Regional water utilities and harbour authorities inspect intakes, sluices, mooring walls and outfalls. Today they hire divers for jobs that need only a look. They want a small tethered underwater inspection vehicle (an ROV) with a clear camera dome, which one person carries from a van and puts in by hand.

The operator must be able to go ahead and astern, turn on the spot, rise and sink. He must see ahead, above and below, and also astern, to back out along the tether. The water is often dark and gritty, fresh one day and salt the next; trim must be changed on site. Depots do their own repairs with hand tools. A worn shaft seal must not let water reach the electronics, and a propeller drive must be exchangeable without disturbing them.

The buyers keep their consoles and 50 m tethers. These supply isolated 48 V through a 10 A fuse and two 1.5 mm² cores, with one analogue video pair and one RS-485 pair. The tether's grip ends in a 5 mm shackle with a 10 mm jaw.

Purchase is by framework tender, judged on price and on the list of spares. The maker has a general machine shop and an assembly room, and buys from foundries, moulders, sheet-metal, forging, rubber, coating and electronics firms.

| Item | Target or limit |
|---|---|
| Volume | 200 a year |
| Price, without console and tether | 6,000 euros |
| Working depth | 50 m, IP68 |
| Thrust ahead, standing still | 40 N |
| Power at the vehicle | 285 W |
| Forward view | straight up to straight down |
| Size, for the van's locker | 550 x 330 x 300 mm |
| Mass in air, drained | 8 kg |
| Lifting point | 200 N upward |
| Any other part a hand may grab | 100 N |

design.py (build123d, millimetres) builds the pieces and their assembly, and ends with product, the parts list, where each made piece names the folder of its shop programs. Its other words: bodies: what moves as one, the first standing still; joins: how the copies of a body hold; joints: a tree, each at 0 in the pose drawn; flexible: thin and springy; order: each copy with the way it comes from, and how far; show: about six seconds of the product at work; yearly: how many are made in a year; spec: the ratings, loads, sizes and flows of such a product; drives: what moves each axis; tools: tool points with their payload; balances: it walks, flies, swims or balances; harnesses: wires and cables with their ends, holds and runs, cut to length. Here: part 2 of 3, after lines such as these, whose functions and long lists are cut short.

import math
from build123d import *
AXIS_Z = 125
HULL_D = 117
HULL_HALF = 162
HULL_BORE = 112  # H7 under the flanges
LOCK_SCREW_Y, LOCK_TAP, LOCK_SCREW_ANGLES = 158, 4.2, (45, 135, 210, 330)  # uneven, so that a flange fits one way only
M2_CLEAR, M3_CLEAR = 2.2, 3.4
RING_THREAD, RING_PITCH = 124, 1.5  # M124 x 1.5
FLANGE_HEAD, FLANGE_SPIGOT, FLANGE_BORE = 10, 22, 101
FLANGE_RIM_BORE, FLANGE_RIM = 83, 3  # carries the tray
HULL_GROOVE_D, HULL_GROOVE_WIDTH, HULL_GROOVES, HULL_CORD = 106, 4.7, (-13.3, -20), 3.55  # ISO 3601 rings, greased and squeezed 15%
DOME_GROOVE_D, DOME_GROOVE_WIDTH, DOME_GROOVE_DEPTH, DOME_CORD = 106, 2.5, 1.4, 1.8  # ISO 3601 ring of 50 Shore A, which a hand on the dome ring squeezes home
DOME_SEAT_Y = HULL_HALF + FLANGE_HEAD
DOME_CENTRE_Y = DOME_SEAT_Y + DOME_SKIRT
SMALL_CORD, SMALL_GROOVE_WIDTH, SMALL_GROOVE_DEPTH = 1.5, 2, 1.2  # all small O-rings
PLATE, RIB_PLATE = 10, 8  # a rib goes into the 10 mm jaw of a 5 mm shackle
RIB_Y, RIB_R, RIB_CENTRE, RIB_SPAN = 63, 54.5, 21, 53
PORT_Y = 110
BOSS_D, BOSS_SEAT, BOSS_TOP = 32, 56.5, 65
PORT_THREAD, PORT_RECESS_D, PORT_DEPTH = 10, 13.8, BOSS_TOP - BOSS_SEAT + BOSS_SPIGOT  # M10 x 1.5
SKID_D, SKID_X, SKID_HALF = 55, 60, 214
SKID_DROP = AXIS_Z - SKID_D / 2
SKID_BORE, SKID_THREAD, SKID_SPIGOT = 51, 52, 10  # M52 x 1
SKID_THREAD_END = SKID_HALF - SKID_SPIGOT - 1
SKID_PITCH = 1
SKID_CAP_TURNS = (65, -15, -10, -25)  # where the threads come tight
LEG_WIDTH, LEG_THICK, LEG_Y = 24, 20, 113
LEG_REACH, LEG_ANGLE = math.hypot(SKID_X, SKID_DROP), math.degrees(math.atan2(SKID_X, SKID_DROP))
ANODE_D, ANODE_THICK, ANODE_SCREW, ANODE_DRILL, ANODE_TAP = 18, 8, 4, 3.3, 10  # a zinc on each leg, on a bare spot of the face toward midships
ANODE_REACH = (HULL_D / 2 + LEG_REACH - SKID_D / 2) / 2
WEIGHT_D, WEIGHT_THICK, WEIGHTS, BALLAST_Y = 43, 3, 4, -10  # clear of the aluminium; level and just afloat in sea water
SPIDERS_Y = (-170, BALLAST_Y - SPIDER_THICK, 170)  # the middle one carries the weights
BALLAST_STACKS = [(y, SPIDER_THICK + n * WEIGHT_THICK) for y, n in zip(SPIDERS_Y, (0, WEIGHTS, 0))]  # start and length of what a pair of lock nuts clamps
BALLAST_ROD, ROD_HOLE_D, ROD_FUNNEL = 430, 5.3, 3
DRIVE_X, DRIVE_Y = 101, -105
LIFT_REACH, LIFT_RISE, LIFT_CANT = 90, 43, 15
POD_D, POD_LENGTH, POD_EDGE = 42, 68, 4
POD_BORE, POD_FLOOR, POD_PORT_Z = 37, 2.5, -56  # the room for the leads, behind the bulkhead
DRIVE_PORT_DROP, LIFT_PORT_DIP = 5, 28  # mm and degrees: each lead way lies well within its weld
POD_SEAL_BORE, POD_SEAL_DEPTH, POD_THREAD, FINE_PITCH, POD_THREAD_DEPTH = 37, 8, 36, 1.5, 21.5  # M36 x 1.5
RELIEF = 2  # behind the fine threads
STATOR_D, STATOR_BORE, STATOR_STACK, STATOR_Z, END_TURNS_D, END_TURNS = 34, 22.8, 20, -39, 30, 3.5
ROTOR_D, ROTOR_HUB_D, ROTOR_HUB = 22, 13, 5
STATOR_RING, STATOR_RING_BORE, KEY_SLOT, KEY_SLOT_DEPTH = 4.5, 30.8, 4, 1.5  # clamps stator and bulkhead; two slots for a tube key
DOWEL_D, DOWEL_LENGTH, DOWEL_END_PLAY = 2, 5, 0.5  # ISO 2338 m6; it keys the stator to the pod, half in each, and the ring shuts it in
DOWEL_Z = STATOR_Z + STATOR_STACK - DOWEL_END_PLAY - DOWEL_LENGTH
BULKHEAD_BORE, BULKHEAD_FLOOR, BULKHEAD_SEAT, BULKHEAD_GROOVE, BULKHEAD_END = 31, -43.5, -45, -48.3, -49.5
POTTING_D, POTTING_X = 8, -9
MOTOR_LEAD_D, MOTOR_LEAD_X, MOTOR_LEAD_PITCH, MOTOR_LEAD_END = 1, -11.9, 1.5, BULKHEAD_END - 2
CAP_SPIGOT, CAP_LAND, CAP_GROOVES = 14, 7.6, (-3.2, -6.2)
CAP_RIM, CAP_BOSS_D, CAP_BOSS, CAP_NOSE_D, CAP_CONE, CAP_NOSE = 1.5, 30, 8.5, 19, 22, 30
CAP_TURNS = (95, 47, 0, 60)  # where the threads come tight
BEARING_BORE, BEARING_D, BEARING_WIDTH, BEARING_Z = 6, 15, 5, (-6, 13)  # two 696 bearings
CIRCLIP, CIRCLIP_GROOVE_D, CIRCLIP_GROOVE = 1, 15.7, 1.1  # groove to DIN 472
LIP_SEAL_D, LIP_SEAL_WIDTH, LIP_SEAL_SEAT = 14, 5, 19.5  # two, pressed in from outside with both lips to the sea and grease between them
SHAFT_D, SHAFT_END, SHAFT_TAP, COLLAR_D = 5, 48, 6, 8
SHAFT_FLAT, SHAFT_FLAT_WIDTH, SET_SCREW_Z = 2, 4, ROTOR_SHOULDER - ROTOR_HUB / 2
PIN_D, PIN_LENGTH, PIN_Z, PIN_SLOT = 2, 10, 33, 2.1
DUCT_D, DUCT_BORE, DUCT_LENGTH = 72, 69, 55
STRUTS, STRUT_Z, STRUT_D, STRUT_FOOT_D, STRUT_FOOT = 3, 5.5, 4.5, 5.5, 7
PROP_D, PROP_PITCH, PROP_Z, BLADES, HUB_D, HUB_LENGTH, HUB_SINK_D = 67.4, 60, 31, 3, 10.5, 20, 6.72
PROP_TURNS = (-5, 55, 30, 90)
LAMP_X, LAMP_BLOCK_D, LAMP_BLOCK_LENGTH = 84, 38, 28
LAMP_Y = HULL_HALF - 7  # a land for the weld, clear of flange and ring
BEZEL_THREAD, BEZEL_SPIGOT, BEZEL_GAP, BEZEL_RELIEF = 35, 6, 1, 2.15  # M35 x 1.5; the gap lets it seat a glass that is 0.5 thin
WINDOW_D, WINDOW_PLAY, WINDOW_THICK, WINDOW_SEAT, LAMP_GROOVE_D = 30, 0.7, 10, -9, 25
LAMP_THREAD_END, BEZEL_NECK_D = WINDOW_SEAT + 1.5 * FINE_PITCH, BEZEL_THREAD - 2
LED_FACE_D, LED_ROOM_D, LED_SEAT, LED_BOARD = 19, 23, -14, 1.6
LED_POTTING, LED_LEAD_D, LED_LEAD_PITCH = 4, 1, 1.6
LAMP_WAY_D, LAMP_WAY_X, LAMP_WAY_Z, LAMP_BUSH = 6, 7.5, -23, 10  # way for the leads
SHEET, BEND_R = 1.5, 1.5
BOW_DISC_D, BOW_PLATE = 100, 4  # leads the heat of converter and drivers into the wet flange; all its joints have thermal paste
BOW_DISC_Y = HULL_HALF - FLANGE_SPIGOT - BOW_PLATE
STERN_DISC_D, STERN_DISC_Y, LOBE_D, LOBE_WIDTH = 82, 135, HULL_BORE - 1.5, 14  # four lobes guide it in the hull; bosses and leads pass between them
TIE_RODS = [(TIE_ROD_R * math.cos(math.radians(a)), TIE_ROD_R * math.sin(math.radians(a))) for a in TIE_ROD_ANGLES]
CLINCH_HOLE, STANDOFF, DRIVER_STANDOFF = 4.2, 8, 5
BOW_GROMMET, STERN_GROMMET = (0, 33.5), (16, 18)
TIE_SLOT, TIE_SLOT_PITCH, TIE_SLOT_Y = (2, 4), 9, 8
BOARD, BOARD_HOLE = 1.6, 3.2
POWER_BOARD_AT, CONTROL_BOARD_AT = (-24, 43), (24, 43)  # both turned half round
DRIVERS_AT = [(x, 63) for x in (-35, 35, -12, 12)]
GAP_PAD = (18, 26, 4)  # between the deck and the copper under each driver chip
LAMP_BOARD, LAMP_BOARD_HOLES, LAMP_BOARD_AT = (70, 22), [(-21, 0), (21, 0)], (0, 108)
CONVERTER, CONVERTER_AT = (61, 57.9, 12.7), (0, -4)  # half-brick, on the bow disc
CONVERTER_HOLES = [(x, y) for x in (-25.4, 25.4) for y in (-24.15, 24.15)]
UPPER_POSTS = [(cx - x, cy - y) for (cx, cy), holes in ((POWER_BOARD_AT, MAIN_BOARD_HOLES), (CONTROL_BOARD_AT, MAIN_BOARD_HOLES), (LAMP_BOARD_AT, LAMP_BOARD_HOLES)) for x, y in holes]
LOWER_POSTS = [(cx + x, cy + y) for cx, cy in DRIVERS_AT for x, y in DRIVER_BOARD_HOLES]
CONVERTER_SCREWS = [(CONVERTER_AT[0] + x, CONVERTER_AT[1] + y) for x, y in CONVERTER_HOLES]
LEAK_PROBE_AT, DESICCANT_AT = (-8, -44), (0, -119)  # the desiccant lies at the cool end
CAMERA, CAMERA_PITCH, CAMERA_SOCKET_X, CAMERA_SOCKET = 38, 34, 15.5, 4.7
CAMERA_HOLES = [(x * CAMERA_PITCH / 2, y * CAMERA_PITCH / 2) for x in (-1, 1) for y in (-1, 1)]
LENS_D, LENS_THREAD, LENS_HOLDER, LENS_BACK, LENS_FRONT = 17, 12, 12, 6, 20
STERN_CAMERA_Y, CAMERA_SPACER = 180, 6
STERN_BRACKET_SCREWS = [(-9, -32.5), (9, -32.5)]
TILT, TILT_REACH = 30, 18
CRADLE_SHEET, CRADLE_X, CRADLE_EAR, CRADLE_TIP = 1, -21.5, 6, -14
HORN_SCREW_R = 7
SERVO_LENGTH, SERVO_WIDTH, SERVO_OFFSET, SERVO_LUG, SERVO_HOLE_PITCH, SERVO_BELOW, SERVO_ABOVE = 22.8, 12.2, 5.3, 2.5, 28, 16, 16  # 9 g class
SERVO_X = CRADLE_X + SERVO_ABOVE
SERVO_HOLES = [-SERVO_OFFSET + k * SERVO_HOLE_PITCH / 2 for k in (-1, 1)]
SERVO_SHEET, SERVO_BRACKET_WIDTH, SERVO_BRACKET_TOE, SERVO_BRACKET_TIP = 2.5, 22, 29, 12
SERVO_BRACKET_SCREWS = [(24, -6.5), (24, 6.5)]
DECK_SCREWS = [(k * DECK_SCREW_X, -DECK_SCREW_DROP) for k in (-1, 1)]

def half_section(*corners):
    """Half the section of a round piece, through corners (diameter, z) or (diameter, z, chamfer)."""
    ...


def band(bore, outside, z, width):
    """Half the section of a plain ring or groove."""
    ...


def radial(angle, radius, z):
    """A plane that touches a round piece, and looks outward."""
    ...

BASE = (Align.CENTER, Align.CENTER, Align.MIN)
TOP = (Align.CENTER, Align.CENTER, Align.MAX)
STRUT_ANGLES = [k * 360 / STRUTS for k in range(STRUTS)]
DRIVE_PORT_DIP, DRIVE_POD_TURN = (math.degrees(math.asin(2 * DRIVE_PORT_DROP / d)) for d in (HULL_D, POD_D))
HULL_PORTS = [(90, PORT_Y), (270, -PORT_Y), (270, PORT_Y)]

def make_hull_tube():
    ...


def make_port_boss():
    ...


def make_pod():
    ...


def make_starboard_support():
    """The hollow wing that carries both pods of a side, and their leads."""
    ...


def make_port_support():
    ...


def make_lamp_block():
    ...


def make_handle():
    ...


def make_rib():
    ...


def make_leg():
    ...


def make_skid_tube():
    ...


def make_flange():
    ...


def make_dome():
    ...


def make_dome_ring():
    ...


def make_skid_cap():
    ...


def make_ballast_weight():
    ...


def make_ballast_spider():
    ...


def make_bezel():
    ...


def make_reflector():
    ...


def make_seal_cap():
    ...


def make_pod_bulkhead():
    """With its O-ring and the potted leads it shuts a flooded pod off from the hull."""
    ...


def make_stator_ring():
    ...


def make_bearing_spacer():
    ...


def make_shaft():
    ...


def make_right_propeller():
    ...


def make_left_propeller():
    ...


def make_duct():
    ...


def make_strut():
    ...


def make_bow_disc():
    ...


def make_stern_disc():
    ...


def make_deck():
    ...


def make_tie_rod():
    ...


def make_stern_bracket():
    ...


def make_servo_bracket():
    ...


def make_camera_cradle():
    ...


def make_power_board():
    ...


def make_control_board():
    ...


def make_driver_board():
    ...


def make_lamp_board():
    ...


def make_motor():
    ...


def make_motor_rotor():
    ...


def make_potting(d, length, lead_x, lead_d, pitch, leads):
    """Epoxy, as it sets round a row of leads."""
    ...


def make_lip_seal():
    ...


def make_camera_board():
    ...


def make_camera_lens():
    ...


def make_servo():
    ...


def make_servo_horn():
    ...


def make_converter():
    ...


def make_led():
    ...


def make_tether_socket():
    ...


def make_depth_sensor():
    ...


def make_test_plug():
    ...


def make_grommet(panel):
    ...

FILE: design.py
def make_gap_pad():
    with BuildPart() as pad:
        Box(*GAP_PAD, align=TOP)
    return pad.part


def make_pad(width, length, height):
    with BuildPart() as pad:
        Box(width, length, height, align=BASE)
        fillet(pad.edges().filter_by_position(Axis.Z, height / 2, height), height / 3)
    return pad.part


# ---------------------------------------------------------------- standard parts
def make_ring(bore, outside, width):
    with BuildPart() as ring:
        revolve(band(bore, outside, 0, width), Axis.Z)
    return ring.part


def make_o_ring(bore, cord):
    with BuildPart() as ring:
        Torus((bore + cord) / 2, cord / 2)
    return ring.part


def make_socket_screw(d, length, head, key):
    """head: the corners of its outline, from the shank to the top."""
    top = head[-1][1]
    with BuildPart() as screw:
        revolve(half_section((0, -length), (d, -length, 0.12 * d), *head, (0, top)), Axis.Z)
        with BuildSketch(Plane.XY.offset(top)):
            RegularPolygon(key / 2, 6, major_radius=False)
        extrude(amount=-0.6 * key, mode=Mode.SUBTRACT)
    return screw.part


def make_cap_screw(d, length):
    head, key = {2: (3.8, 1.5), 3: (5.5, 2.5)}[d]
    return make_socket_screw(d, length, [(d, 0), (head, 0), (head, d, 0.2)], key)


def make_button_screw(length):
    return make_socket_screw(3, length, [(3, 0), (5.7, 0), (5.7, 0.4), (4.6, 1.2), (3, 1.65)], 2)


def make_anode_screw():
    with BuildPart() as screw:
        with BuildSketch():
            RegularPolygon(3.5, 6, major_radius=False)
        extrude(amount=2.8)
        revolve(half_section((0, -16), (ANODE_SCREW, -16, 0.5), (ANODE_SCREW, 0), (0, 0)), Axis.Z)
    return screw.part


def make_duct_screw():
    with BuildPart() as screw:
        revolve(half_section((0, -6), (3, -6, 0.35), (3, 0), (5.6, 0), (5.6, 1.8), (0, 1.8)), Axis.Z)
        fillet(screw.edges().filter_by(GeomType.CIRCLE).sort_by(Axis.Z)[-1], 0.9)
        with Locations((0, 0, 1.8)):
            Box(6, 0.8, 0.8, align=TOP, mode=Mode.SUBTRACT)
    return screw.part


def make_nut(d, flats, height):
    with BuildPart() as nut:
        with BuildSketch():
            RegularPolygon(flats / 2, 6, major_radius=False)
            Circle(d / 2, mode=Mode.SUBTRACT)
        extrude(amount=height)
    return nut.part


def make_lock_nut():
    with BuildPart() as nut:
        add(make_nut(5, 8, 4.7))
        revolve(half_section((5, 4.7), (7.5, 4.7), (7.5, 6.2, 0.5), (5, 6.2)), Axis.Z)
    return nut.part


def make_circlip():
    with BuildPart() as clip:
        with BuildSketch():
            Circle(CIRCLIP_GROOVE_D / 2)
            with Locations((-0.2, 0)):
                Circle(6, mode=Mode.SUBTRACT)
            Rectangle(CIRCLIP_GROOVE_D, 4, align=(Align.MIN, Align.CENTER), mode=Mode.SUBTRACT)
            with PolarLocations(6.8, 2, -27, 108):
                Circle(0.5, mode=Mode.SUBTRACT)
        extrude(amount=CIRCLIP)
    return clip.part


def make_clinch_nut():
    with BuildPart() as nut:
        revolve(half_section((3, -0.9), (CLINCH_HOLE, -0.9), (CLINCH_HOLE, 0), (6.3, 0), (6.3, 1.5), (3, 1.5)), Axis.Z)
    return nut.part


def make_rod(d, start, end):
    with BuildPart() as rod:
        revolve(half_section((0, start), (d, start, 0.1 * d), (d, end, 0.1 * d), (0, end)), Axis.Z)
    return rod.part


# ---------------------------------------------------------------- places
def frame(origin, z, x):
    return Location(Plane(origin, x_dir=x, z_dir=z))


def at(place, x=0, y=0, z=0):
    """A point of that frame, in the product."""
    return [round(v, 3) for v in (place * Pos(x, y, z)).position]


def way(place, x=0, y=0, z=0):
    """A direction of that frame, in the product."""
    return [round(v, 6) for v in (place * Pos(x, y, z)).position - place.position]


SIDES = (-1, 1)  # port, starboard
FLIP, HALF_TURN = Rot(0, 180, 0), Rot(0, 0, 180)
CENTRE = Pos(0, 0, AXIS_Z)
STERN, BOW = ENDS = [CENTRE * frame((0, 0, 0), (0, e, 0), (-e, 0, 0)) for e in (-1, 1)]  # z outward, y up
THRUSTER_NAMES = ("port drive", "starboard drive", "port lift", "starboard lift")
THRUSTERS = [*[CENTRE * frame((s * DRIVE_X, DRIVE_Y, 0), (0, -1, 0), (-s, 0, 0)) for s in SIDES],  # x toward the hull
             *[CENTRE * Rot(0, s * LIFT_CANT, 0) * frame((s * LIFT_REACH, 0, LIFT_RISE), (0, 0, 1), (-s, 0, 0)) for s in SIDES]]
PODS = [t * Rot(0, 0, s * DRIVE_POD_TURN) for t, s in zip(THRUSTERS, (*SIDES, 0, 0))]
CAPS = [t * Rot(0, 0, turn) for t, turn in zip(THRUSTERS, CAP_TURNS)]
ROTORS = [t * Rot(0, 0, turn) for t, turn in zip(THRUSTERS, PROP_TURNS)]
SPOKES = [cap * Location(radial(a, 0, STRUT_Z)) for cap in CAPS for a in STRUT_ANGLES]
LAMPS = [CENTRE * frame((s * LAMP_X, LAMP_Y, 0), (0, 1, 0), (-s, 0, 0)) for s in SIDES]
PORTS = [STERN * Location(radial(angle, BOSS_TOP, z)) * Rot(0, 0, 90) for angle, z in HULL_PORTS]
LOCKS = [end * Location(radial(a, HULL_D / 2, LOCK_SCREW_Y)) for end in ENDS for a in LOCK_SCREW_ANGLES]
RIBS = [end * Pos(0, 0, z) for end in ENDS for z in (RIB_Y, -RIB_Y - RIB_PLATE)]
LEGS = [end * Rot(0, 0, -e * s * LEG_ANGLE) * Pos(0, 0, LEG_Y) for s in SIDES for end, e in zip(ENDS, (-1, 1))]
ANODES = [leg * Pos(0, -ANODE_REACH) * FLIP for leg in LEGS]
SKIDS = [Pos(s * SKID_X, 0, -SKID_DROP) for s in SIDES]
SKID_ENDS = [skid * end * Pos(0, 0, SKID_HALF) for end in ENDS for skid in SKIDS]
BOW_DISC, STERN_DISC = BOW * Pos(0, 0, BOW_DISC_Y), STERN * Pos(0, 0, STERN_DISC_Y)
TILT_AXIS = BOW * Pos(0, 0, DOME_CENTRE_Y)
HEAD = TILT_AXIS * Rot(-TILT, 0, 0)
ON_SERVO = frame((SERVO_X, 0, 0), (-1, 0, 0), (0, 0, 1))
SERVO, HORN = TILT_AXIS * ON_SERVO, HEAD * ON_SERVO
STERN_CAMERA, BOW_CAMERA = CAMERAS = [STERN * Pos(0, 0, STERN_CAMERA_Y), HEAD * Pos(0, 0, TILT_REACH)]
ABOVE_DECK, BELOW_DECK = STANDOFF - SHEET, -DRIVER_STANDOFF

if __name__ == "__main__":
    port_boss, pod = make_port_boss(), make_pod()
    lamp_block, rib, leg, skid_tube = make_lamp_block(), make_rib(), make_leg(), make_skid_tube()
    flange, dome, dome_ring = make_flange(), make_dome(), make_dome_ring()
    skid_cap, ballast_weight, ballast_spider, bezel, reflector = make_skid_cap(), make_ballast_weight(), make_ballast_spider(), make_bezel(), make_reflector()
    seal_cap, pod_bulkhead, stator_ring, bearing_spacer, shaft = make_seal_cap(), make_pod_bulkhead(), make_stator_ring(), make_bearing_spacer(), make_shaft()
    right_propeller, left_propeller, duct, strut = make_right_propeller(), make_left_propeller(), make_duct(), make_strut()
    tie_rod, driver_board, gap_pad = make_tie_rod(), make_driver_board(), make_gap_pad()
    motor, motor_rotor, lip_seal, led = make_motor(), make_motor_rotor(), make_lip_seal(), make_led()
    motor_potting = make_potting(POTTING_D, BULKHEAD_FLOOR - BULKHEAD_END, MOTOR_LEAD_X - POTTING_X, MOTOR_LEAD_D, MOTOR_LEAD_PITCH, 3)
    lamp_potting = make_potting(LAMP_WAY_D, LED_POTTING, 0, LED_LEAD_D, LED_LEAD_PITCH, 2)
    camera_board, camera_lens = make_camera_board(), make_camera_lens()
    inner_ring, outer_ring, circlip = make_ring(BEARING_BORE, 8.9, BEARING_WIDTH), make_ring(9.4, BEARING_D, BEARING_WIDTH), make_circlip()
    window, camera_spacer, anode = make_ring(0, WINDOW_D, WINDOW_THICK), make_ring(M2_CLEAR, 4, CAMERA_SPACER), make_ring(ANODE_SCREW + 0.5, ANODE_D, ANODE_THICK)
    standoff, driver_standoff = make_ring(3, CLINCH_HOLE, STANDOFF), make_ring(3, CLINCH_HOLE, DRIVER_STANDOFF)
    lead_bush = make_ring(LAMP_WAY_D - 2, LAMP_WAY_D + 0.3, LAMP_BUSH)
    hull_o_ring, dome_o_ring = make_o_ring(HULL_GROOVE_D, HULL_CORD), make_o_ring(DOME_GROOVE_D, DOME_CORD)
    cap_o_ring, bulkhead_o_ring, lamp_o_ring, port_o_ring = (make_o_ring(bore, SMALL_CORD) for bore in (34.5, 28.5, LAMP_GROOVE_D, PORT_THREAD))
    m2x4, m2x5, m2x12, m3x12 = (make_cap_screw(*size) for size in ((2, 4), (2, 5), (2, 12), (3, 12)))
    short_screw, button_screw, deck_screw, converter_screw = (make_button_screw(length) for length in (5, 6, 8, 10))
    propeller_screw, set_screw = make_socket_screw(3, 8, [(3, -1.86), (HUB_SINK_D, 0)], 2), make_socket_screw(3, 4, [(3, 0)], 1.5)
    anode_screw, duct_screw, clinch_nut, m2_nut, lock_nut = make_anode_screw(), make_duct_screw(), make_clinch_nut(), make_nut(2, 4, 1.6), make_lock_nut()
    drive_pin, stator_dowel, ballast_rod = make_rod(PIN_D, 0, PIN_LENGTH), make_rod(DOWEL_D, 0, DOWEL_LENGTH), make_rod(5, -BALLAST_ROD, 0)

    assembly = Compound(children=[
        STERN * make_hull_tube(),  # Hull tube-1
        *[p * Pos(0, 0, BOSS_SEAT - BOSS_TOP) * port_boss for p in PORTS],  # Port boss
        *[p * pod for p in PODS],  # Pod
        CENTRE * make_port_support(),  # Port support-1
        CENTRE * make_starboard_support(),  # Starboard support-1
        *[p * lamp_block for p in LAMPS],  # Lamp block
        CENTRE * frame((-PLATE / 2, 0, 0), (1, 0, 0), (0, 1, 0)) * make_handle(),  # Handle-1
        *[p * rib for p in RIBS],  # Rib
        *[p * leg for p in LEGS],  # Leg
        *[p * STERN * skid_tube for p in SKIDS],  # Skid tube

        *[p * Rot(0, 0, turn) * skid_cap for p, turn in zip(SKID_ENDS, SKID_CAP_TURNS)],  # Skid cap
        *[p * BOW * Pos(0, 0, BALLAST_ROD / 2) * ballast_rod for p in SKIDS],  # Ballast rod
        *[p * BOW * Pos(0, 0, BALLAST_Y + k * WEIGHT_THICK) * ballast_weight for p in SKIDS for k in range(WEIGHTS)],  # Ballast weight
        *[p * BOW * Pos(0, 0, y) * ballast_spider for p in SKIDS for y in SPIDERS_Y],  # Ballast spider
        *[p * BOW * Pos(0, 0, y) * end * lock_nut for p in SKIDS for y, length in BALLAST_STACKS for end in (FLIP, Pos(0, 0, length))],  # Ballast nut
        *[p * anode for p in ANODES],  # Anode
        *[p * Pos(0, 0, ANODE_THICK) * anode_screw for p in ANODES],  # Anode screw

        *[end * Pos(0, 0, HULL_HALF) * flange for end in ENDS],  # Flange
        *[end * Pos(0, 0, HULL_HALF + z + HULL_GROOVE_WIDTH / 2) * hull_o_ring for end in ENDS for z in HULL_GROOVES],  # Hull O-ring
        *[p * short_screw for p in LOCKS],  # Flange screw
        *[end * Pos(0, 0, DOME_SEAT_Y - DOME_GROOVE_DEPTH / 2) * dome_o_ring for end in ENDS],  # Dome O-ring
        *[end * Pos(0, 0, DOME_SEAT_Y) * dome for end in ENDS],  # Dome
        *[end * Pos(0, 0, HULL_HALF) * dome_ring for end in ENDS],  # Dome ring

        *[p * pod_bulkhead for p in PODS],  # Pod bulkhead
        *[p * Pos(0, 0, BULKHEAD_GROOVE + SMALL_GROOVE_WIDTH / 2) * bulkhead_o_ring for p in PODS],  # Bulkhead O-ring
        *[p * Pos(0, 0, STATOR_Z) * motor for p in PODS],  # Motor
        *[p * Pos(POTTING_X, 0, BULKHEAD_FLOOR) * motor_potting for p in PODS],  # Motor potting
        *[p * Pos(STATOR_D / 2, 0, DOWEL_Z) * stator_dowel for p in PODS],  # Stator dowel
        *[p * Pos(0, 0, STATOR_Z + STATOR_STACK) * stator_ring for p in PODS],  # Stator ring
        *[p * seal_cap for p in CAPS],  # Seal cap
        *[p * Pos(0, 0, z + SMALL_GROOVE_WIDTH / 2) * cap_o_ring for p in CAPS for z in CAP_GROOVES],  # Cap O-ring
        *[p * Pos(0, 0, LIP_SEAL_SEAT + k * LIP_SEAL_WIDTH) * lip_seal for p in CAPS for k in range(2)],  # Lip seal
        *[p * Pos(0, 0, z) * outer_ring for p in CAPS for z in BEARING_Z],  # Bearing outer ring
        *[p * Pos(0, 0, z) * inner_ring for p in ROTORS for z in BEARING_Z],  # Bearing inner ring
        *[p * Pos(0, 0, BEARING_Z[0] + BEARING_WIDTH) * bearing_spacer for p in CAPS],  # Bearing spacer
        *[p * Pos(0, 0, BEARING_Z[0] - CIRCLIP) * circlip for p in CAPS],  # Circlip
        *[p * shaft for p in ROTORS],  # Shaft
        *[p * Location(radial(0, -PIN_LENGTH / 2, PIN_Z)) * drive_pin for p in ROTORS],  # Drive pin
        *[p * Pos(0, 0, STATOR_Z) * motor_rotor for p in ROTORS],  # Motor rotor
        *[p * Location(radial(90, SHAFT_FLAT + 4, SET_SCREW_Z)) * set_screw for p in ROTORS],  # Set screw
        *[p * Pos(0, 0, PROP_Z) * right_propeller for p in ROTORS[::2]],  # Right propeller
        *[p * Pos(0, 0, PROP_Z) * left_propeller for p in ROTORS[1::2]],  # Left propeller
        *[p * Pos(0, 0, PROP_Z + HUB_LENGTH) * propeller_screw for p in ROTORS],  # Propeller screw
        *[p * Pos(0, 0, CAP_BOSS_D / 2) * strut for p in SPOKES],  # Strut
        *[p * duct for p in CAPS],  # Duct
        *[p * Pos(0, 0, DUCT_D / 2) * duct_screw for p in SPOKES],  # Duct screw

        *[p * Location(radial(0, LAMP_X - HULL_BORE / 2 + 1 - LAMP_BUSH, LAMP_WAY_Z)) * lead_bush for p in LAMPS],  # Lead bush
        *[p * Pos(0, 0, LED_SEAT) * led for p in LAMPS],  # LED
        *[p * Pos(LAMP_WAY_X, 0, LED_SEAT) * lamp_potting for p in LAMPS],  # Lamp potting
        *[p * Pos(0, 0, LED_SEAT + LED_BOARD) * reflector for p in LAMPS],  # Reflector
        *[p * Pos(0, 0, WINDOW_SEAT - SMALL_GROOVE_DEPTH / 2) * lamp_o_ring for p in LAMPS],  # Lamp O-ring
        *[p * Pos(0, 0, WINDOW_SEAT) * window for p in LAMPS],  # Lamp window
        *[p * bezel for p in LAMPS],  # Bezel

        *[p * Pos(0, 0, -SMALL_GROOVE_DEPTH / 2) * port_o_ring for p in PORTS],  # Port O-ring
        PORTS[0] * make_tether_socket(),  # Tether socket-1
        PORTS[1] * make_depth_sensor(),  # Depth sensor-1
        PORTS[2] * make_test_plug(),  # Test plug-1

        BOW_DISC * make_bow_disc(),  # Bow disc-1
        STERN_DISC * make_stern_disc(),  # Stern disc-1
        CENTRE * make_deck(),  # Deck-1
        *[BOW * Pos(x, y, -STERN_DISC_Y) * tie_rod for x, y in TIE_RODS],  # Tie rod
        *[BOW_DISC * Pos(x, y, BOW_PLATE + FLANGE_RIM) * m3x12 for x, y in TIE_RODS],  # Tray screw
        *[STERN_DISC * Pos(x, y, SHEET) * button_screw for x, y in TIE_RODS],  # Disc screw
        *[BOW_DISC * Pos(x, y, BOW_PLATE) * deck_screw for x, y in DECK_SCREWS],  # Deck screw
        *[STERN_DISC * Pos(x, y, 2 * SHEET) * button_screw for x, y in STERN_BRACKET_SCREWS],  # Bracket screw
        *[BOW_DISC * Pos(x, y, BOW_PLATE + SERVO_SHEET) * button_screw for x, y in SERVO_BRACKET_SCREWS],  # Bracket screw
        *[STERN_DISC * Pos(x, y) * FLIP * clinch_nut for x, y in STERN_BRACKET_SCREWS],  # Clinch nut
        *[BOW_DISC * Pos(x, y, -SHEET) * FLIP * clinch_nut for x, y in DECK_SCREWS],  # Clinch nut
        STERN_DISC * Pos(*STERN_GROMMET) * make_grommet(SHEET),  # Grommet-1
        BOW_DISC * Pos(*BOW_GROMMET) * make_grommet(BOW_PLATE),  # Bow grommet-1
        *[CENTRE * Pos(x, y, -SHEET) * standoff for x, y in UPPER_POSTS],  # Standoff
        *[CENTRE * Pos(x, y) * FLIP * driver_standoff for x, y in LOWER_POSTS],  # Driver standoff
        *[CENTRE * Pos(x, y, -SHEET) * gap_pad for x, y in DRIVERS_AT],  # Thermal pad
        CENTRE * Pos(*POWER_BOARD_AT, ABOVE_DECK) * HALF_TURN * make_power_board(),  # Power board-1
        CENTRE * Pos(*CONTROL_BOARD_AT, ABOVE_DECK) * HALF_TURN * make_control_board(),  # Control board-1
        CENTRE * Pos(*LAMP_BOARD_AT, ABOVE_DECK) * make_lamp_board(),  # Lamp board-1
        *[CENTRE * Pos(x, y, BELOW_DECK) * HALF_TURN * FLIP * driver_board for x, y in DRIVERS_AT],  # Driver board
        *[CENTRE * Pos(x, y, ABOVE_DECK + BOARD) * button_screw for x, y in UPPER_POSTS],  # Board screw
        *[CENTRE * Pos(x, y, BELOW_DECK - BOARD) * FLIP * button_screw for x, y in LOWER_POSTS],  # Board screw
        BOW_DISC * Pos(*CONVERTER_AT) * FLIP * make_converter(),  # Converter-1
        *[BOW_DISC * Pos(x, y, BOW_PLATE) * converter_screw for x, y in CONVERTER_SCREWS],  # Converter screw
        CENTRE * Pos(*DESICCANT_AT, -SHEET) * FLIP * make_pad(34, 22, 7),  # Desiccant-1
        BOW_DISC * Pos(*LEAK_PROBE_AT) * FLIP * make_pad(12, 8, 3),  # Leak probe-1

        *[p * camera_board for p in CAMERAS],  # Camera board
        *[p * Pos(0, 0, BOARD) * camera_lens for p in CAMERAS],  # Camera lens
        STERN_DISC * Pos(0, 0, SHEET) * make_stern_bracket(),  # Stern bracket-1
        *[STERN_CAMERA * Pos(x, y, -CAMERA_SPACER) * camera_spacer for x, y in CAMERA_HOLES],  # Camera spacer
        *[STERN_CAMERA * Pos(x, y, BOARD) * m2x12 for x, y in CAMERA_HOLES],  # Stern camera screw
        *[STERN_CAMERA * Pos(x, y, -CAMERA_SPACER - SHEET) * FLIP * m2_nut for x, y in CAMERA_HOLES],  # Small nut
        BOW_DISC * Pos(0, 0, BOW_PLATE) * make_servo_bracket(),  # Servo bracket-1
        SERVO * make_servo(),  # Servo-1
        HORN * make_servo_horn(),  # Servo horn-1
        HEAD * make_camera_cradle(),  # Camera cradle-1
        *[HORN * Pos(0, s * HORN_SCREW_R, SERVO_ABOVE + CRADLE_SHEET) * m2x4 for s in SIDES],  # Horn screw
        *[BOW_CAMERA * Pos(x, y, BOARD + CRADLE_SHEET) * m2x5 for x, y in CAMERA_HOLES[:2]],  # Small screw
        *[BOW_CAMERA * Pos(x, y) * FLIP * m2_nut for x, y in CAMERA_HOLES[:2]],  # Small nut
        *[SERVO * Pos(x, 0, SERVO_LUG) * m2x5 for x in SERVO_HOLES],  # Small screw
    ])


# ---------------------------------------------------------------- product
def made(material, finish, *names, **more):
    return {name: {"folder": name.lower().replace(" ", "_"), "material": material, "finish": finish, **more} for name in names}


def thread(male, d, pitch, start, end, x=0, y=0):
    return {"male": male, "d": d, "pitch": pitch, "from": [x, y, start], "to": [x, y, end]}


def copies(name, first, last=None):
    return [f"{name}-{k}" for k in range(first, (last or first) + 1)]


def put(names, place=None, x=0, y=0, z=0, travel=30):
    """A step of assembly; the copies come from that direction of the frame."""
    step = {"put": [names] if isinstance(names, str) else names}
    return step if place is None else {**step, "from": way(place, x, y, z), "travel": travel}


def pour(name):
    return {"put": [name], "in_place": "poured"}


def group(name, *steps):
    return {"group": name, "steps": list(steps)}


ALUMINIUM, SHEET_METAL, STAINLESS, ACETAL = "aluminium 6061-T6", "aluminium 5052-H32", "stainless steel 316", "acetal (POM)"
YELLOW, BLACK = "#fcd51c paint", "black anodised"
MOTOR_NAME = "frameless brushless motor 34 x 20, 14 poles, 24 V 50 W 3000 rpm: potted stator with keyway and leads, sleeved rotor on a hub"
SERVO_NAME = "metal gear micro servo MG90S 5 V with aluminium horn"
CAMERA_NAME = "board camera 38 x 38, 700 TVL, 12 V 1 W, with M12 lens"
PORT_STEM = [thread(True, PORT_THREAD, 1.5, 0, -PORT_DEPTH)]
A4 = {"material": STAINLESS, "finish": "stainless steel"}  # flange screws and port fittings go in with insulating paste
NITRILE = {"material": "rubber NBR", "finish": "black rubber"}
PROPELLERS = ("Right propeller-1", "Left propeller-1", "Right propeller-2", "Left propeller-2")
SUPPORTS = ("Port support-1", "Starboard support-1")
LOCKED = [("Propeller screw", "Shaft", 4, 1), ("Set screw", "Motor rotor", 4, 1), ("Stator ring", "Pod", 4, 1), ("Seal cap", "Pod", 4, 1),
          ("Duct screw", "Strut", len(SPOKES), 1), ("Horn screw", "Servo horn", 1, 2)]  # screw, its seat, seats, screws in each
POSTS = len(UPPER_POSTS), len(UPPER_POSTS) + len(LOWER_POSTS)
STANDOFFS = copies("Standoff", 1, len(UPPER_POSTS)), copies("Driver standoff", 1, len(LOWER_POSTS))


def weldment_steps():
    yield put("Hull tube-1")
    for n, port in enumerate(PORTS, 1):
        yield put(f"Port boss-{n}", port, z=1)
    for n, (side, name) in enumerate(zip(SIDES, SUPPORTS), 1):
        yield group(f"wing {n}", put(name), put(f"Pod-{n + 2}", THRUSTERS[n + 1], z=1, travel=80), put(f"Pod-{n}", CENTRE, x=side))
        yield put(f"@wing {n}", CENTRE, x=side)
    for n, lamp in enumerate(LAMPS, 1):
        yield put(f"Lamp block-{n}", lamp, x=-1)
    yield put("Handle-1", CENTRE, z=1)
    for n, rib_place in enumerate(RIBS, 1):
        yield put(f"Rib-{n}", rib_place, x=0.6, y=0.8)
    for n, leg_place in enumerate(LEGS, 1):
        yield put(f"Leg-{n}", leg_place, y=-1)
    for n, leg_place in enumerate(LEGS[::2], 1):
        yield put(f"Skid tube-{n}", leg_place, y=-1)


def thruster_steps(n):
    t, rotor, a, b = THRUSTERS[n - 1], ROTORS[n - 1], 2 * n - 1, 2 * n
    spokes = range(STRUTS * (n - 1), STRUTS * n)
    yield group(f"stator {n}", put(f"Pod bulkhead-{n}"), put(f"Motor-{n}", t, z=1), pour(f"Motor potting-{n}"), put(f"Bulkhead O-ring-{n}", t, z=-1))
    yield put(f"@stator {n}", t, z=1, travel=60)
    yield put(f"Stator dowel-{n}", t, z=1)
    yield put(f"Stator ring-{n}", t, z=1)
    yield group(f"shaft {n}", put(f"Shaft-{n}"),
                put([f"Bearing inner ring-{a}", f"Bearing outer ring-{a}"], t, z=-1, travel=45), put(f"Bearing spacer-{n}", t, z=1, travel=55),
                put([f"Bearing inner ring-{b}", f"Bearing outer ring-{b}"], t, z=1, travel=45))
    yield group(f"cartridge {n}", put(f"Seal cap-{n}"), *[put(f"Strut-{k + 1}", SPOKES[k], z=1) for k in spokes],
                put(f"Cap O-ring-{a}", t, z=-1), put(f"Cap O-ring-{b}", t, z=-1),
                put(f"@shaft {n}", t, z=-1, travel=70), put(f"Circlip-{n}", t, z=-1, travel=40), put(f"Motor rotor-{n}", t, z=-1), put(f"Set screw-{n}", rotor, y=1),
                put(f"Lip seal-{a}", t, z=1, travel=35), put(f"Lip seal-{b}", t, z=1, travel=35), put(f"Drive pin-{n}", rotor, x=1),
                put(f"Duct-{n}", t, z=1, travel=60), *[put(f"Duct screw-{k + 1}", SPOKES[k], z=1, travel=10) for k in spokes])
    yield put(f"@cartridge {n}", t, z=1, travel=45)
    yield put(PROPELLERS[n - 1], t, z=1)
    yield put(f"Propeller screw-{n}", t, z=1)


def lamp_steps(n):
    yield put(f"Lead bush-{n}", LAMPS[n - 1], x=1)
    yield put(f"LED-{n}", LAMPS[n - 1], z=1)
    yield pour(f"Lamp potting-{n}")
    yield from (put(f"{name}-{n}", LAMPS[n - 1], z=1) for name in ("Reflector", "Lamp O-ring", "Lamp window", "Bezel"))


def camera_steps():
    yield group("stern camera", put(["Camera board-1", "Camera lens-1"]), put(copies("Stern camera screw", 1, 4), STERN, z=1),
                put(copies("Camera spacer", 1, 4), STERN, z=-1), put("Stern bracket-1", STERN, z=-1), put(copies("Small nut", 1, 4), STERN, z=-1, travel=10))
    yield group("head", put(["Camera board-2", "Camera lens-2"]), put("Camera cradle-1", HEAD, z=1),
                put(copies("Small screw", 1, 2), HEAD, z=1), put(copies("Small nut", 5, 6), HEAD, z=-1))
    yield group("bow camera", put("Servo bracket-1"), put(["Servo-1", "Servo horn-1"], SERVO, z=1), put(copies("Small screw", 3, 4), SERVO, z=1),
                put("@head", SERVO, z=1, travel=45), put(copies("Horn screw", 1, 2), SERVO, z=1))


def tray_steps():
    yield group("deck", put("Deck-1"), put(copies("Clinch nut", 3, 4), STERN, z=1, travel=10), put(STANDOFFS[0], CENTRE, z=-1), put(STANDOFFS[1], CENTRE, z=1),
                put(["Power board-1", "Control board-1", "Lamp board-1"], CENTRE, z=1), put(copies("Board screw", 1, POSTS[0]), CENTRE, z=1),
                put(copies("Thermal pad", 1, 4), CENTRE, z=-1), put(copies("Driver board", 1, 4), CENTRE, z=-1),
                put(copies("Board screw", POSTS[0] + 1, POSTS[1]), CENTRE, z=-1), put("Desiccant-1", CENTRE, z=-1))
    yield group("bow flange", put("Flange-2"), put("Hull O-ring-3", BOW, z=-1), put("Hull O-ring-4", BOW, z=-1))
    yield group("stern disc", put("Stern disc-1"), put(copies("Clinch nut", 1, 2), STERN, z=-1), put("Grommet-1", STERN, z=1))
    yield group("tray", put("Bow disc-1"), put("Bow grommet-1", BOW, z=1), put("Leak probe-1", STERN, z=1),
                put("Converter-1", STERN, z=1), put(copies("Converter screw", 1, 4), BOW, z=1), put("@deck", STERN, z=1), put(copies("Deck screw", 1, 2), BOW, z=1),
                put("@bow flange", BOW, z=1), put(copies("Tray screw", 1, 4), BOW, z=1, travel=45), put(copies("Tie rod", 1, 4), STERN, z=1),
                put("@stern disc", STERN, z=1), put(copies("Disc screw", 1, 4), STERN, z=1),
                put("@stern camera", STERN, z=1), put(copies("Bracket screw", 1, 2), STERN, z=1, travel=50),
                put("@bow camera", BOW, z=1, travel=50), put(copies("Bracket screw", 3, 4), BOW, z=1, travel=50))
    yield put("@tray", BOW, z=1, travel=400)
    for n in range(5, 9):
        yield put(f"Flange screw-{n}", LOCKS[n - 1], z=1, travel=10)


def closing_steps():
    yield group("stern flange", put("Flange-1"), put("Hull O-ring-1", STERN, z=-1), put("Hull O-ring-2", STERN, z=-1))
    yield put("@stern flange", STERN, z=1, travel=90)
    for n in range(1, 5):
        yield put(f"Flange screw-{n}", LOCKS[n - 1], z=1, travel=10)
    for n, end in enumerate(ENDS, 1):
        yield from (put(f"{name}-{n}", end, z=1, travel=80) for name in ("Dome O-ring", "Dome", "Dome ring"))
    for n, place in enumerate(ANODES, 1):  # from between the skids
        x, y, z = at(place)
        yield {"put": [f"Anode-{n}"], "path": [[-x, 0, SKID_D / 2 - z], [0, 2 * y, 0]]}
        yield put(f"Anode screw-{n}", place, z=1)
    yield put(copies("Skid cap", 1, 2), STERN, z=1)
    for n in (1, 2):
        nuts, spiders, weights = (copies(f"Ballast {name}", each * (n - 1) + 1, each * n) for name, each in (("nut", 2 * len(SPIDERS_Y)), ("spider", len(SPIDERS_Y)), ("weight", WEIGHTS)))
        yield group(f"ballast {n}", put(f"Ballast rod-{n}"), *[put(name, STERN, z=1, travel=BALLAST_ROD / 4) for name in (nuts[1], spiders[0], nuts[0])],
                    *[put(name, BOW, z=1, travel=BALLAST_ROD) for name in (nuts[2], spiders[1], *weights, *nuts[3:5], spiders[2], nuts[5])])
        yield put(f"@ballast {n}", BOW, z=1, travel=BALLAST_ROD + 10)
    yield put(copies("Skid cap", 3, 4), BOW, z=1)


# ---------------------------------------------------------------- wiring
# 48 V, 10 A    console (10 A fuse, latching stop switch that cuts this rail) -> tether socket -> surge clamp and capacitor on the power board -> converter.
#               With everything on, the converter takes 282 W: 7.1 A at 39.7 V behind 50 m of tether with 1.5 mm2 cores.
# 24 V, 12.5 A  converter -> power board -> 3.15 A fuse, driver board and motor, four times (2.4 A each); 1 A fuse, lamp board and both lamps (0.55 A); 10.6 A in all
# 12 V, 1 A     power board -> link -> control board -> both cameras (0.1 A each)
# 5 V, 1 A      control board -> tilt servo (0.7 A stalled), video line driver
# 3.3 V         control board -> microcontroller, RS-485, inertial sensor, depth sensor (I2C), leak probe
# Speed, direction and dimming go from the control board over the link to the power board, and on in each feed.
# The hull's leads are taped to its wall and not tied to the tray. Their loops let the tray out by 100 mm, where all their plugs lie in the open.
LINK_NETS = ["+12V", "GND", "GND", "LAMP", *[f"{signal}{n}" for n in (4, 3, 2, 1) for signal in ("DIR", "PWM")]]

LAST_TAPE_Y = 100
ALONG, AFT, UP, DOWN = [0, 1, 0], [0, -1, 0], [0, 0, 1], [0, 0, -1]


def inside(x, y, z):
    """A point measured from the middle of the hull."""
    return at(CENTRE, x, y, z)


def plug(board, reference, **more):
    return {"board": board, "ref": reference, "keyed": "sleeve with the socket's number", **more}


def lead(copy, place, out):
    return {"on": copy, "by": "lead", "at": place, "out": out}


def tie(copy, place):
    return {"tie": copy, "at": place, "along": ALONG}


def on_wall(side, angle, y):
    """Tape that holds a lead along the hull's wall, so many degrees above its level."""
    spot = Vector(HULL_BORE / 2 - 1.9, 0).rotate(Axis.Z, angle)
    return {"by": "tape", "on": "Hull tube-1", "at": inside(side * spot.X, y, spot.Y), "along": ALONG}


def harness(name, after, a, b, run, size, cores, cover=None, **holds):
    """Wires from pin to like pin. cores: net, colour, amps."""
    return {"name": name, "after": after, "ends": {"a": a, "b": b}, "holds": holds,
            "runs": [{"via": ["a", *run, "b"], **({"cover": cover} if cover else {})}],
            "wires": [[net, f"a.{pin}", f"b.{pin}", f"{size} {colour}", amps] for pin, (net, colour, amps) in enumerate(cores, 1)]}


def motor_leads(n):
    """A draw wire pulls them through the empty pod and its support, ahead of the stator."""
    t, s = PODS[n - 1], SIDES[(n - 1) % 2]
    in_pod = [at(t, -6, 0, -59), at(t, 10, 0, -57), at(t, POD_D / 2, 0, POD_PORT_Z)]
    if n <= 2:
        dip, port, loop = 12, [110, *in_pod, inside(s * 56, -48, -6)], [100, inside(s * 44, 120, -22), inside(s * 33, 100, -36), inside(s * 33, 78, -33)]
    else:
        dip, port, loop = LIFT_PORT_DIP, [85, *in_pod, inside(s * 49, 3, -26)], [115, inside(s * 34, 121, -28), inside(s * 12, 105, -38), inside(s * 10, 80, -36)]
    holds = {"port": on_wall(s, -dip, -20 if n <= 2 else 35), "wall": on_wall(s, -dip, LAST_TAPE_Y)}
    run = [*port, "port", 121 if n <= 2 else 66, "wall", *loop]
    return harness(f"{THRUSTER_NAMES[n - 1]} leads".capitalize(), f"@stator {n}", lead(f"Motor-{n}", at(t, MOTOR_LEAD_X, 0, MOTOR_LEAD_END), way(t, z=-1)),
                   plug(f"Driver board-{n}", "J2"), run, "AWG22 PTFE", [("U", "yellow", 2), ("V", "green", 2), ("W", "blue", 2)], "sleeve", **holds)


def driver_feed(n):
    """Sleeved, and led in a loop round the cut edge of the deck's window."""
    x, y, through = DRIVERS_AT[n - 1][0], 7.5 * (n - 1) - 2, TIE_SLOT_PITCH * (-1.5, 1.5, -0.5, 0.5)[n - 1]
    return harness(f"{THRUSTER_NAMES[n - 1]} feed".capitalize(), "Desiccant-1", plug("Power board-1", f"J{n + 1}"), plug(f"Driver board-{n}", "J1"),
                   [(100, 120, 120, 135)[n - 1], inside(-25, y - 10, 24 + 2 * n), inside(through, -24, 8), inside(through, -16, -12), "bridge", 60 if n <= 2 else 50, inside(x, 25, -24)],
                   "AWG22 PTFE", [(f"+24V_M{n}>+24V", "red", 2.4), ("GND", "black", 2.4), (f"PWM{n}>PWM", "white", 0.01), (f"DIR{n}>DIR", "grey", 0.01)], "sleeve",
                   bridge=tie("Deck-1", inside(through, TIE_SLOT_Y, -SHEET - 1.9)))


def lamp_leads(n):
    lamp, s = LAMPS[n - 1], SIDES[n - 1]
    nets = (("LED_MID", "LED_K"), ("+24V_LAMP", "LED_MID"))[n - 1]
    return harness(("Port lamp", "Starboard lamp")[n - 1], f"LED-{n}", lead(f"LED-{n}", at(lamp, LAMP_WAY_X, 0, LED_SEAT - LED_POTTING), AFT), plug("Lamp board-1", f"J{n + 1}", fitted_in_place=True),
                   [55, at(lamp, 13, 0, LAMP_WAY_Z), at(lamp, 29, 0, LAMP_WAY_Z), inside(s * 49, 122, 6), "wall", 125, inside(s * 46, 58, 24), inside(s * 38, 76, 33), inside(s * 33, 100, 31)],
                   "AWG24 PTFE", [(nets[0], "red", 0.65), (nets[1], "black", 0.65)], "sleeve", wall=on_wall(s, 14, LAST_TAPE_Y + 5))


SUPPLY_CORES = [("0V", "black", 7.1), ("+48V", "red", 7.1)]
CONVERTER_LEADS = [at(BOW_DISC, x, CONVERTER_AT[1] + CONVERTER[1] / 2 - 3, -CONVERTER[2]) for x in (20, -8)]  # in, out
TETHER_TAPES = [("aft", -60), ("middle", 20), ("fore", LAST_TAPE_Y)]
HARNESSES = [
    *[motor_leads(n) for n in range(1, 5)], *[driver_feed(n) for n in range(1, 5)], lamp_leads(1), lamp_leads(2),
    harness("Tether supply", "Tether socket-1", lead("Tether socket-1", inside(-2, -PORT_Y, BOSS_TOP - PORT_DEPTH), DOWN), plug("Power board-1", "J8", fitted_in_place=True),
            [62, inside(-4, -98, 44), "aft", 81, "middle", 81, "fore", 110, inside(-12, 120, 46), inside(-12, 98, 42), inside(-8, 68, 42)], "AWG16 PTFE", SUPPLY_CORES, "twisted",
            **{name: on_wall(-1, 80, y) for name, y in TETHER_TAPES}),
    harness("Converter input", "Deck screw-1", lead("Converter-1", CONVERTER_LEADS[0], AFT), plug("Power board-1", "J9", keyed="socket contacts, where the output has pins"),
            [65, inside(-30, 100, 30)], "AWG16 PTFE", SUPPLY_CORES, "twisted"),
    harness("Converter output", "Deck screw-1", lead("Converter-1", CONVERTER_LEADS[1], AFT), plug("Power board-1", "J1", keyed="pins, where the input has socket contacts"),
            [135, inside(3, 85, 33), inside(2, 50, 39), inside(-5, 25, 41)], "AWG16 PTFE", [("GND", "black", 10.6), ("+24V", "red", 10.6)], "twisted"),
    harness("Tether signals", "Tether socket-1", lead("Tether socket-1", inside(2, -PORT_Y, BOSS_TOP - PORT_DEPTH), DOWN), plug("Control board-1", "J2", fitted_in_place=True),
            [60, inside(4, -98, 45), "aft", 81, "middle", 81, "fore", 105, inside(12, 119, 44), inside(12, 95, 36), inside(12, 66, 32)], "AWG26 PTFE",
            [("VIDEO_P", "yellow", 0.02), ("VIDEO_N", "brown", 0.02), ("RS485_A", "blue", 0.03), ("RS485_B", "white", 0.03)], "twisted",
            **{name: on_wall(1, 80, y) for name, y in TETHER_TAPES}),
    harness("Link", "Desiccant-1", plug("Power board-1", "J7"), plug("Control board-1", "J1"), [45, inside(0, 51, 31)], "AWG26 PTFE",
            [(net, {"+12V": "red", "GND": "black"}.get(net, "grey"), 0.6 if net in ("+12V", "GND") else 0.01) for net in LINK_NETS]),
    harness("Lamp feed", "Desiccant-1", plug("Power board-1", "J6"), plug("Lamp board-1", "J1"), [135, inside(-36, 40, 27), inside(-30, 80, 31), inside(-8, 101, 26)], "AWG24 PTFE",
            [("+24V_LAMP", "red", 0.55), ("GND", "black", 0.55), ("LAMP", "white", 0.01)], "twisted"),
    harness("Depth sensor", "Depth sensor-1", lead("Depth sensor-1", inside(0, PORT_Y, PORT_DEPTH - BOSS_TOP), UP), plug("Control board-1", "J3", fitted_in_place=True),
            [150, inside(4, 112, -30), inside(44, 110, -16), inside(53, 110, -4), inside(38, 112, 12), inside(22, 100, 26)], "AWG28 PTFE",
            [("+3V3", "red", 0.01), ("GND", "black", 0.01), ("SCL", "green", 0.01), ("SDA", "white", 0.01)], "sleeve"),  # the deck's edge slides along it as the tray draws out
    harness("Leak probe", "Deck screw-1", lead("Leak probe-1", at(BOW_DISC, *LEAK_PROBE_AT, -3), AFT), plug("Control board-1", "J4"),
            [125, inside(14, 118, -30), inside(38, 104, -8), inside(46, 100, 0), inside(42, 96, 20)], "AWG28 PTFE", [("LEAK", "blue", 0.01), ("GND", "black", 0.01)], "twisted"),
    harness("Stern camera", "@stern camera", {"on": "Camera board-1", "by": "PicoBlade 3", "at": at(STERN_CAMERA, CAMERA_SOCKET_X, 0, -CAMERA_SOCKET), "out": ALONG, "row": UP},
            plug("Control board-1", "J6"), [90, at(STERN_DISC, *STERN_GROMMET), "rod", 110, inside(28, -20, 33)], "AWG28 silicone",
            [("+12V", "red", 0.1), ("GND", "black", 0.1), ("VIDEO_STERN", "yellow", 0.02)], "sleeve", rod=tie("Tie rod-2", inside(23.5, -95, 34.2))),
    harness("Bow camera", "@bow camera", {"on": "Camera board-2", "by": "PicoBlade 3", "at": at(BOW_CAMERA, CAMERA_SOCKET_X, 0, -CAMERA_SOCKET), "out": way(HEAD, z=-1), "row": way(HEAD, y=1)},
            plug("Control board-1", "J5"), [143, inside(-26, 178, 0), inside(-18, 156, 26), at(BOW_DISC, *BOW_GROMMET, 2), "rod", 45], "AWG30 silicone",
            [("+12V", "red", 0.1), ("GND", "black", 0.1), ("VIDEO_BOW", "yellow", 0.02)], "twisted", rod=tie("Tie rod-2", inside(23.5, 106, 34.4))),
    harness("Tilt servo", "@bow camera", lead("Servo-1", at(SERVO, -SERVO_OFFSET - SERVO_LENGTH / 2, 0, 4 - SERVO_BELOW), AFT), plug("Control board-1", "J7", fitted_in_place=True),
            [150, inside(-8, 156, -22), inside(-16, 146, -10), inside(-6, 150, 26), at(BOW_DISC, *BOW_GROMMET, 2), "rod", 120, inside(18, 15, 34)], "AWG28 silicone",
            [("GND", "brown", 0.3), ("+5V", "red", 0.3), ("SERVO", "orange", 0.01)], "twisted", rod=tie("Tie rod-2", inside(18.5, 98, 36.1))),
]

product = {
    "name": "Small observation ROV with two camera domes",
    "yearly": 200,
    "pieces": {
        **made(ALUMINIUM, YELLOW, "Hull tube", "Port boss", "Port support", "Starboard support", "Handle", "Rib", "Leg"),
        **made(ALUMINIUM, YELLOW, "Pod", threads=[thread(False, POD_THREAD, FINE_PITCH, -POD_SEAL_DEPTH, -POD_THREAD_DEPTH)]),
        **made(ALUMINIUM, YELLOW, "Lamp block", threads=[thread(False, BEZEL_THREAD, FINE_PITCH, 0, LAMP_THREAD_END)]),
        **made(ALUMINIUM, YELLOW, "Skid tube", threads=[thread(False, SKID_THREAD, SKID_PITCH, e * SKID_HALF, e * SKID_THREAD_END) for e in (-1, 1)]),
        **made(ACETAL, "black plastic", "Skid cap", threads=[thread(True, SKID_THREAD, SKID_PITCH, -RELIEF, -SKID_SPIGOT)]),
        **made(ALUMINIUM, BLACK, "Flange", threads=[thread(True, RING_THREAD, RING_PITCH, 0, FLANGE_HEAD)]),
        **made(ACETAL, "black plastic", "Dome ring", threads=[thread(False, RING_THREAD, RING_PITCH, 0, FLANGE_HEAD + 1)]),
        **made("acrylic", "clear", "Dome"),
        **made(ALUMINIUM, YELLOW, "Seal cap", threads=[thread(True, POD_THREAD, FINE_PITCH, -CAP_LAND - RELIEF, -CAP_SPIGOT)]),
        **made(ALUMINIUM, "aluminium", "Stator ring", threads=[thread(True, POD_THREAD, FINE_PITCH, 0, STATOR_RING)]),
        **made(ALUMINIUM, "dark grey anodised", "Bezel", threads=[thread(True, BEZEL_THREAD, FINE_PITCH, BEZEL_GAP - BEZEL_RELIEF, -BEZEL_SPIGOT)]),
        **made(ALUMINIUM, "aluminium", "Pod bulkhead", "Bearing spacer", "Duct", "Reflector", "Tie rod"),
        **made(STAINLESS, "stainless steel", "Shaft", "Right propeller", "Left propeller", "Ballast weight"),
        **made(ALUMINIUM, BLACK, "Strut"),
        **made(ACETAL, "black plastic", "Ballast spider"),
        **made(SHEET_METAL, BLACK, "Bow disc", "Stern disc", "Deck", "Stern bracket", "Servo bracket"),
        **made(SHEET_METAL, "aluminium", "Camera cradle"),
        **made("FR4", "green plastic", "Power board", "Control board", "Lamp board", "Driver board"),
        "Motor": {"bought": MOTOR_NAME, "material": "steel", "finish": "steel", "grams": 80},
        "Motor rotor": {"bought": MOTOR_NAME, "material": "steel", "finish": "steel", "grams": 42,
                        "threads": [{"male": False, "d": 3, "pitch": 0.5, "from": [0, ROTOR_HUB_D / 2, SET_SCREW_Z - STATOR_Z], "to": [0, SHAFT_D / 2, SET_SCREW_Z - STATOR_Z]}]},
        "Motor potting": {"bought": "epoxy potting resin, 0.3 ml", "material": "resin", "finish": "black plastic", "grams": 0.4},
        "Lamp potting": {"bought": "epoxy potting resin, 0.2 ml", "material": "resin", "finish": "black plastic", "grams": 0.2},
        "Lip seal": {"bought": "rotary shaft lip seal 6 x 14 x 5, NBR, stainless spring, 10 bar", "grams": 1, **NITRILE},
        "Bearing outer ring": {"bought": "BEARING 696"},
        "Bearing inner ring": {"bought": "BEARING 696"},
        "Circlip": {"bought": "circlip for bores, inverted, JV 15 x 1", "material": "spring steel", "finish": "blackened steel", "grams": 0.5, "flexible": True},
        "Anode": {"bought": "zinc disc anode 18 x 8", "material": "zinc", "finish": "zinc", "grams": 13.6},
        "Anode screw": {"bought": "ISO4017 M4x16", **A4},
        "Thermal pad": {"bought": "self-adhesive thermal gap pad 18 x 26 x 4, 3 W/mK", "material": "silicone", "finish": "grey rubber", "grams": 5},
        "LED": {"bought": "COB LED 9 V 6 W on a round aluminium board, with leads", "material": "aluminium", "finish": "#c9c43a plastic", "grams": 2},
        "Lamp window": {"bought": "borosilicate sight glass 30 x 10", "material": "glass", "finish": "clear", "grams": 16},
        "Tether socket": {"bought": "underwater bulkhead socket M10, 6 pins, 10 A, with leads", "grams": 22, "threads": PORT_STEM, **A4},  # the tether's grip is shackled to the lugs
        "Depth sensor": {"bought": "pressure sensor MS5837-30BA in an M10 bulkhead body, with leads", "grams": 15, "threads": PORT_STEM, **A4},
        "Test plug": {"bought": "hexagon screw plug M10 x 1.5", "grams": 13, "threads": PORT_STEM, **A4},
        "Converter": {"bought": "potted half-brick DC-DC converter 48 V (36 to 75) to 24 V 12.5 A, fused, with leads", "material": "aluminium", "finish": "black plastic", "grams": 95,
                      "threads": [thread(False, 3, 0.5, 0, CONVERTER[2], x, y) for x, y in CONVERTER_HOLES]},
        "Desiccant": {"bought": "self-adhesive silica gel pack 5 g", "material": "felt", "finish": "white plastic", "grams": 5},  # beads in a fleece bag
        "Leak probe": {"bought": "self-adhesive leak probe, with leads", "material": "ABS", "finish": "blue plastic", "grams": 1},
        "Camera board": {"bought": CAMERA_NAME, "material": "FR4", "finish": "#3a2620 plastic", "grams": 9, "threads": [thread(False, LENS_THREAD, 0.5, BOARD + LENS_HOLDER, BOARD + 4)]},
        "Camera lens": {"bought": CAMERA_NAME, "material": "ABS", "finish": "black plastic", "grams": 6, "threads": [thread(True, LENS_THREAD, 0.5, LENS_HOLDER, LENS_BACK)]},
        "Camera spacer": {"bought": "round spacer 4 x 2.2 x 6", "material": "brass", "finish": "brass", "grams": 0.4},
        "Servo": {"bought": SERVO_NAME, "material": "ABS", "finish": "black plastic", "grams": 12},
        "Servo horn": {"bought": SERVO_NAME, "material": "aluminium", "finish": "aluminium", "grams": 2,
                       "threads": [thread(False, 2, 0.4, SERVO_ABOVE, SERVO_ABOVE - 3, y=s * HORN_SCREW_R) for s in SIDES]},
        "Grommet": {"bought": "rubber grommet, bore 9, for a 12 mm hole", "grams": 0.4, **NITRILE},
        "Bow grommet": {"bought": "rubber grommet, bore 9, for a 12 mm hole in 4 mm plate", "grams": 0.6, **NITRILE},
        "Lead bush": {"bought": "silicone tube 6.3 x 4, 10 long, as a cable bush", "material": "silicone", "finish": "black rubber", "grams": 0.2},
        "Hull O-ring": {"bought": "ORING 106x3.55", **NITRILE},
        "Dome O-ring": {"bought": "ORING 106x1.8", **NITRILE},  # 50 Shore A
        "Cap O-ring": {"bought": "ORING 34.5x1.5", **NITRILE},
        "Bulkhead O-ring": {"bought": "ORING 28.5x1.5", **NITRILE},
        "Lamp O-ring": {"bought": "ORING 25x1.5", **NITRILE},
        "Port O-ring": {"bought": "ORING 10x1.5", **NITRILE},
        "Duct screw": {"bought": "slotted pan head screw ISO 1580 M3x6", "grams": 0.6, "threads": [thread(True, 3, 0.5, 0, -6)], **A4},
        "Flange screw": {"bought": "ISO7380 M3x5", **A4},
        **{name: {"bought": "ISO7380 M3x6", **A4} for name in ("Disc screw", "Bracket screw", "Board screw")},
        "Deck screw": {"bought": "ISO7380 M3x8", **A4},
        "Converter screw": {"bought": "ISO7380 M3x10", **A4},
        "Tray screw": {"bought": "ISO4762 M3x12", **A4},
        "Propeller screw": {"bought": "ISO10642 M3x8", **A4},
        "Set screw": {"bought": "ISO4026 M3x4", **A4},
        "Stern camera screw": {"bought": "ISO4762 M2x12", **A4},
        "Small screw": {"bought": "ISO4762 M2x5", **A4},
        "Horn screw": {"bought": "ISO4762 M2x4", **A4},
        "Small nut": {"bought": "ISO4032 M2", **A4},
        "Ballast nut": {"bought": "ISO7040 M5", **A4},
        "Ballast rod": {"bought": f"ROD M5x{BALLAST_ROD}", **A4},
        "Drive pin": {"bought": "centre-grooved pin DIN 1475 2 x 10", "grams": 0.25, **A4},
        "Stator dowel": {"bought": f"ISO2338 {DOWEL_D}x{DOWEL_LENGTH}", **A4},
        "Clinch nut": {"bought": "CLINCH M3"},
        "Standoff": {"bought": f"STANDOFF M3x{STANDOFF}"},
        "Driver standoff": {"bought": f"STANDOFF M3x{DRIVER_STANDOFF}"},
    },
    "bodies": {
        "hull": ["Hull tube-1"],
        **{name: [f"Motor rotor-{n}", f"Set screw-{n}", f"Shaft-{n}", f"Drive pin-{n}", PROPELLERS[n - 1], f"Propeller screw-{n}",
                  *copies("Bearing inner ring", 2 * n - 1, 2 * n)] for n, name in enumerate(THRUSTER_NAMES, 1)},
        "camera": ["Servo horn-1", "Camera cradle-1", "Camera board-2", "Camera lens-2", *copies("Horn screw", 1, 2), *copies("Small screw", 1, 2), *copies("Small nut", 5, 6)],
    },
    "joins": [
        # TIG fillet welds, watertight all round the bosses, supports, pods and lamp blocks
        *[[name, "Hull tube-1", "weld"] for name in (*copies("Port boss", 1, 3), *SUPPORTS, *copies("Lamp block", 1, 2), "Handle-1", *copies("Rib", 1, 4), *copies("Leg", 1, 4))],
        *[[f"Pod-{n}", name, "weld"] for n, name in enumerate(2 * SUPPORTS, 1)],
        *[[name, "Handle-1", "weld"] for name in copies("Rib", 1, 4)],
        *[[f"Leg-{n}", f"Skid tube-{(n + 1) // 2}", "weld"] for n in range(1, 5)],
        *[[f"Strut-{k + 1}", f"Seal cap-{k // STRUTS + 1}", "press"] for k in range(len(SPOKES))],
        *[[f"{name}-{n}", f"{seat}-{(n + 1) // 2}", "press"] for name, seat in (("Lip seal", "Seal cap"), ("Bearing inner ring", "Shaft")) for n in range(1, 9)],
        *[[f"Drive pin-{n}", f"Shaft-{n}", "press"] for n in range(1, 5)],
        *[[f"Circlip-{n}", f"Seal cap-{n}", "snap"] for n in range(1, 5)],
        *[[name, "Deck-1", "press"] for name in (*STANDOFFS[0], *STANDOFFS[1])],  # self-clinching, like the nuts
        *[[f"Clinch nut-{n}", ("Stern disc-1", "Deck-1")[(n - 1) // 2], "press"] for n in range(1, 5)],
        *[[f"Motor potting-{n}", f"{name}-{n}", "glue"] for name in ("Pod bulkhead", "Motor") for n in range(1, 5)],
        *[[f"Lamp potting-{n}", f"{name}-{n}", "glue"] for name in ("Lamp block", "LED") for n in (1, 2)],
        *[[f"LED-{n}", f"Lamp block-{n}", "glue"] for n in (1, 2)],  # thermal epoxy
        *[[f"Reflector-{n}", f"LED-{n}", "glue"] for n in (1, 2)],  # silicone
        *[[f"Lead bush-{n}", "Hull tube-1", "press"] for n in (1, 2)],
        *[[f"{screw}-{k + 1}", f"{seat}-{k // each + 1}", "glue"] for screw, seat, seats, each in LOCKED for k in range(seats * each)],
        *[[f"Small screw-{n}", seat, "glue"] for n, seat in enumerate(("Small nut-5", "Small nut-6", "Servo bracket-1", "Servo bracket-1"), 1)],
        *[[name, "Deck-1", "glue"] for name in ("Desiccant-1", *copies("Thermal pad", 1, 4))],  # these and the probe stick by their own backing, and peel off
        ["Leak probe-1", "Bow disc-1", "glue"],
    ],
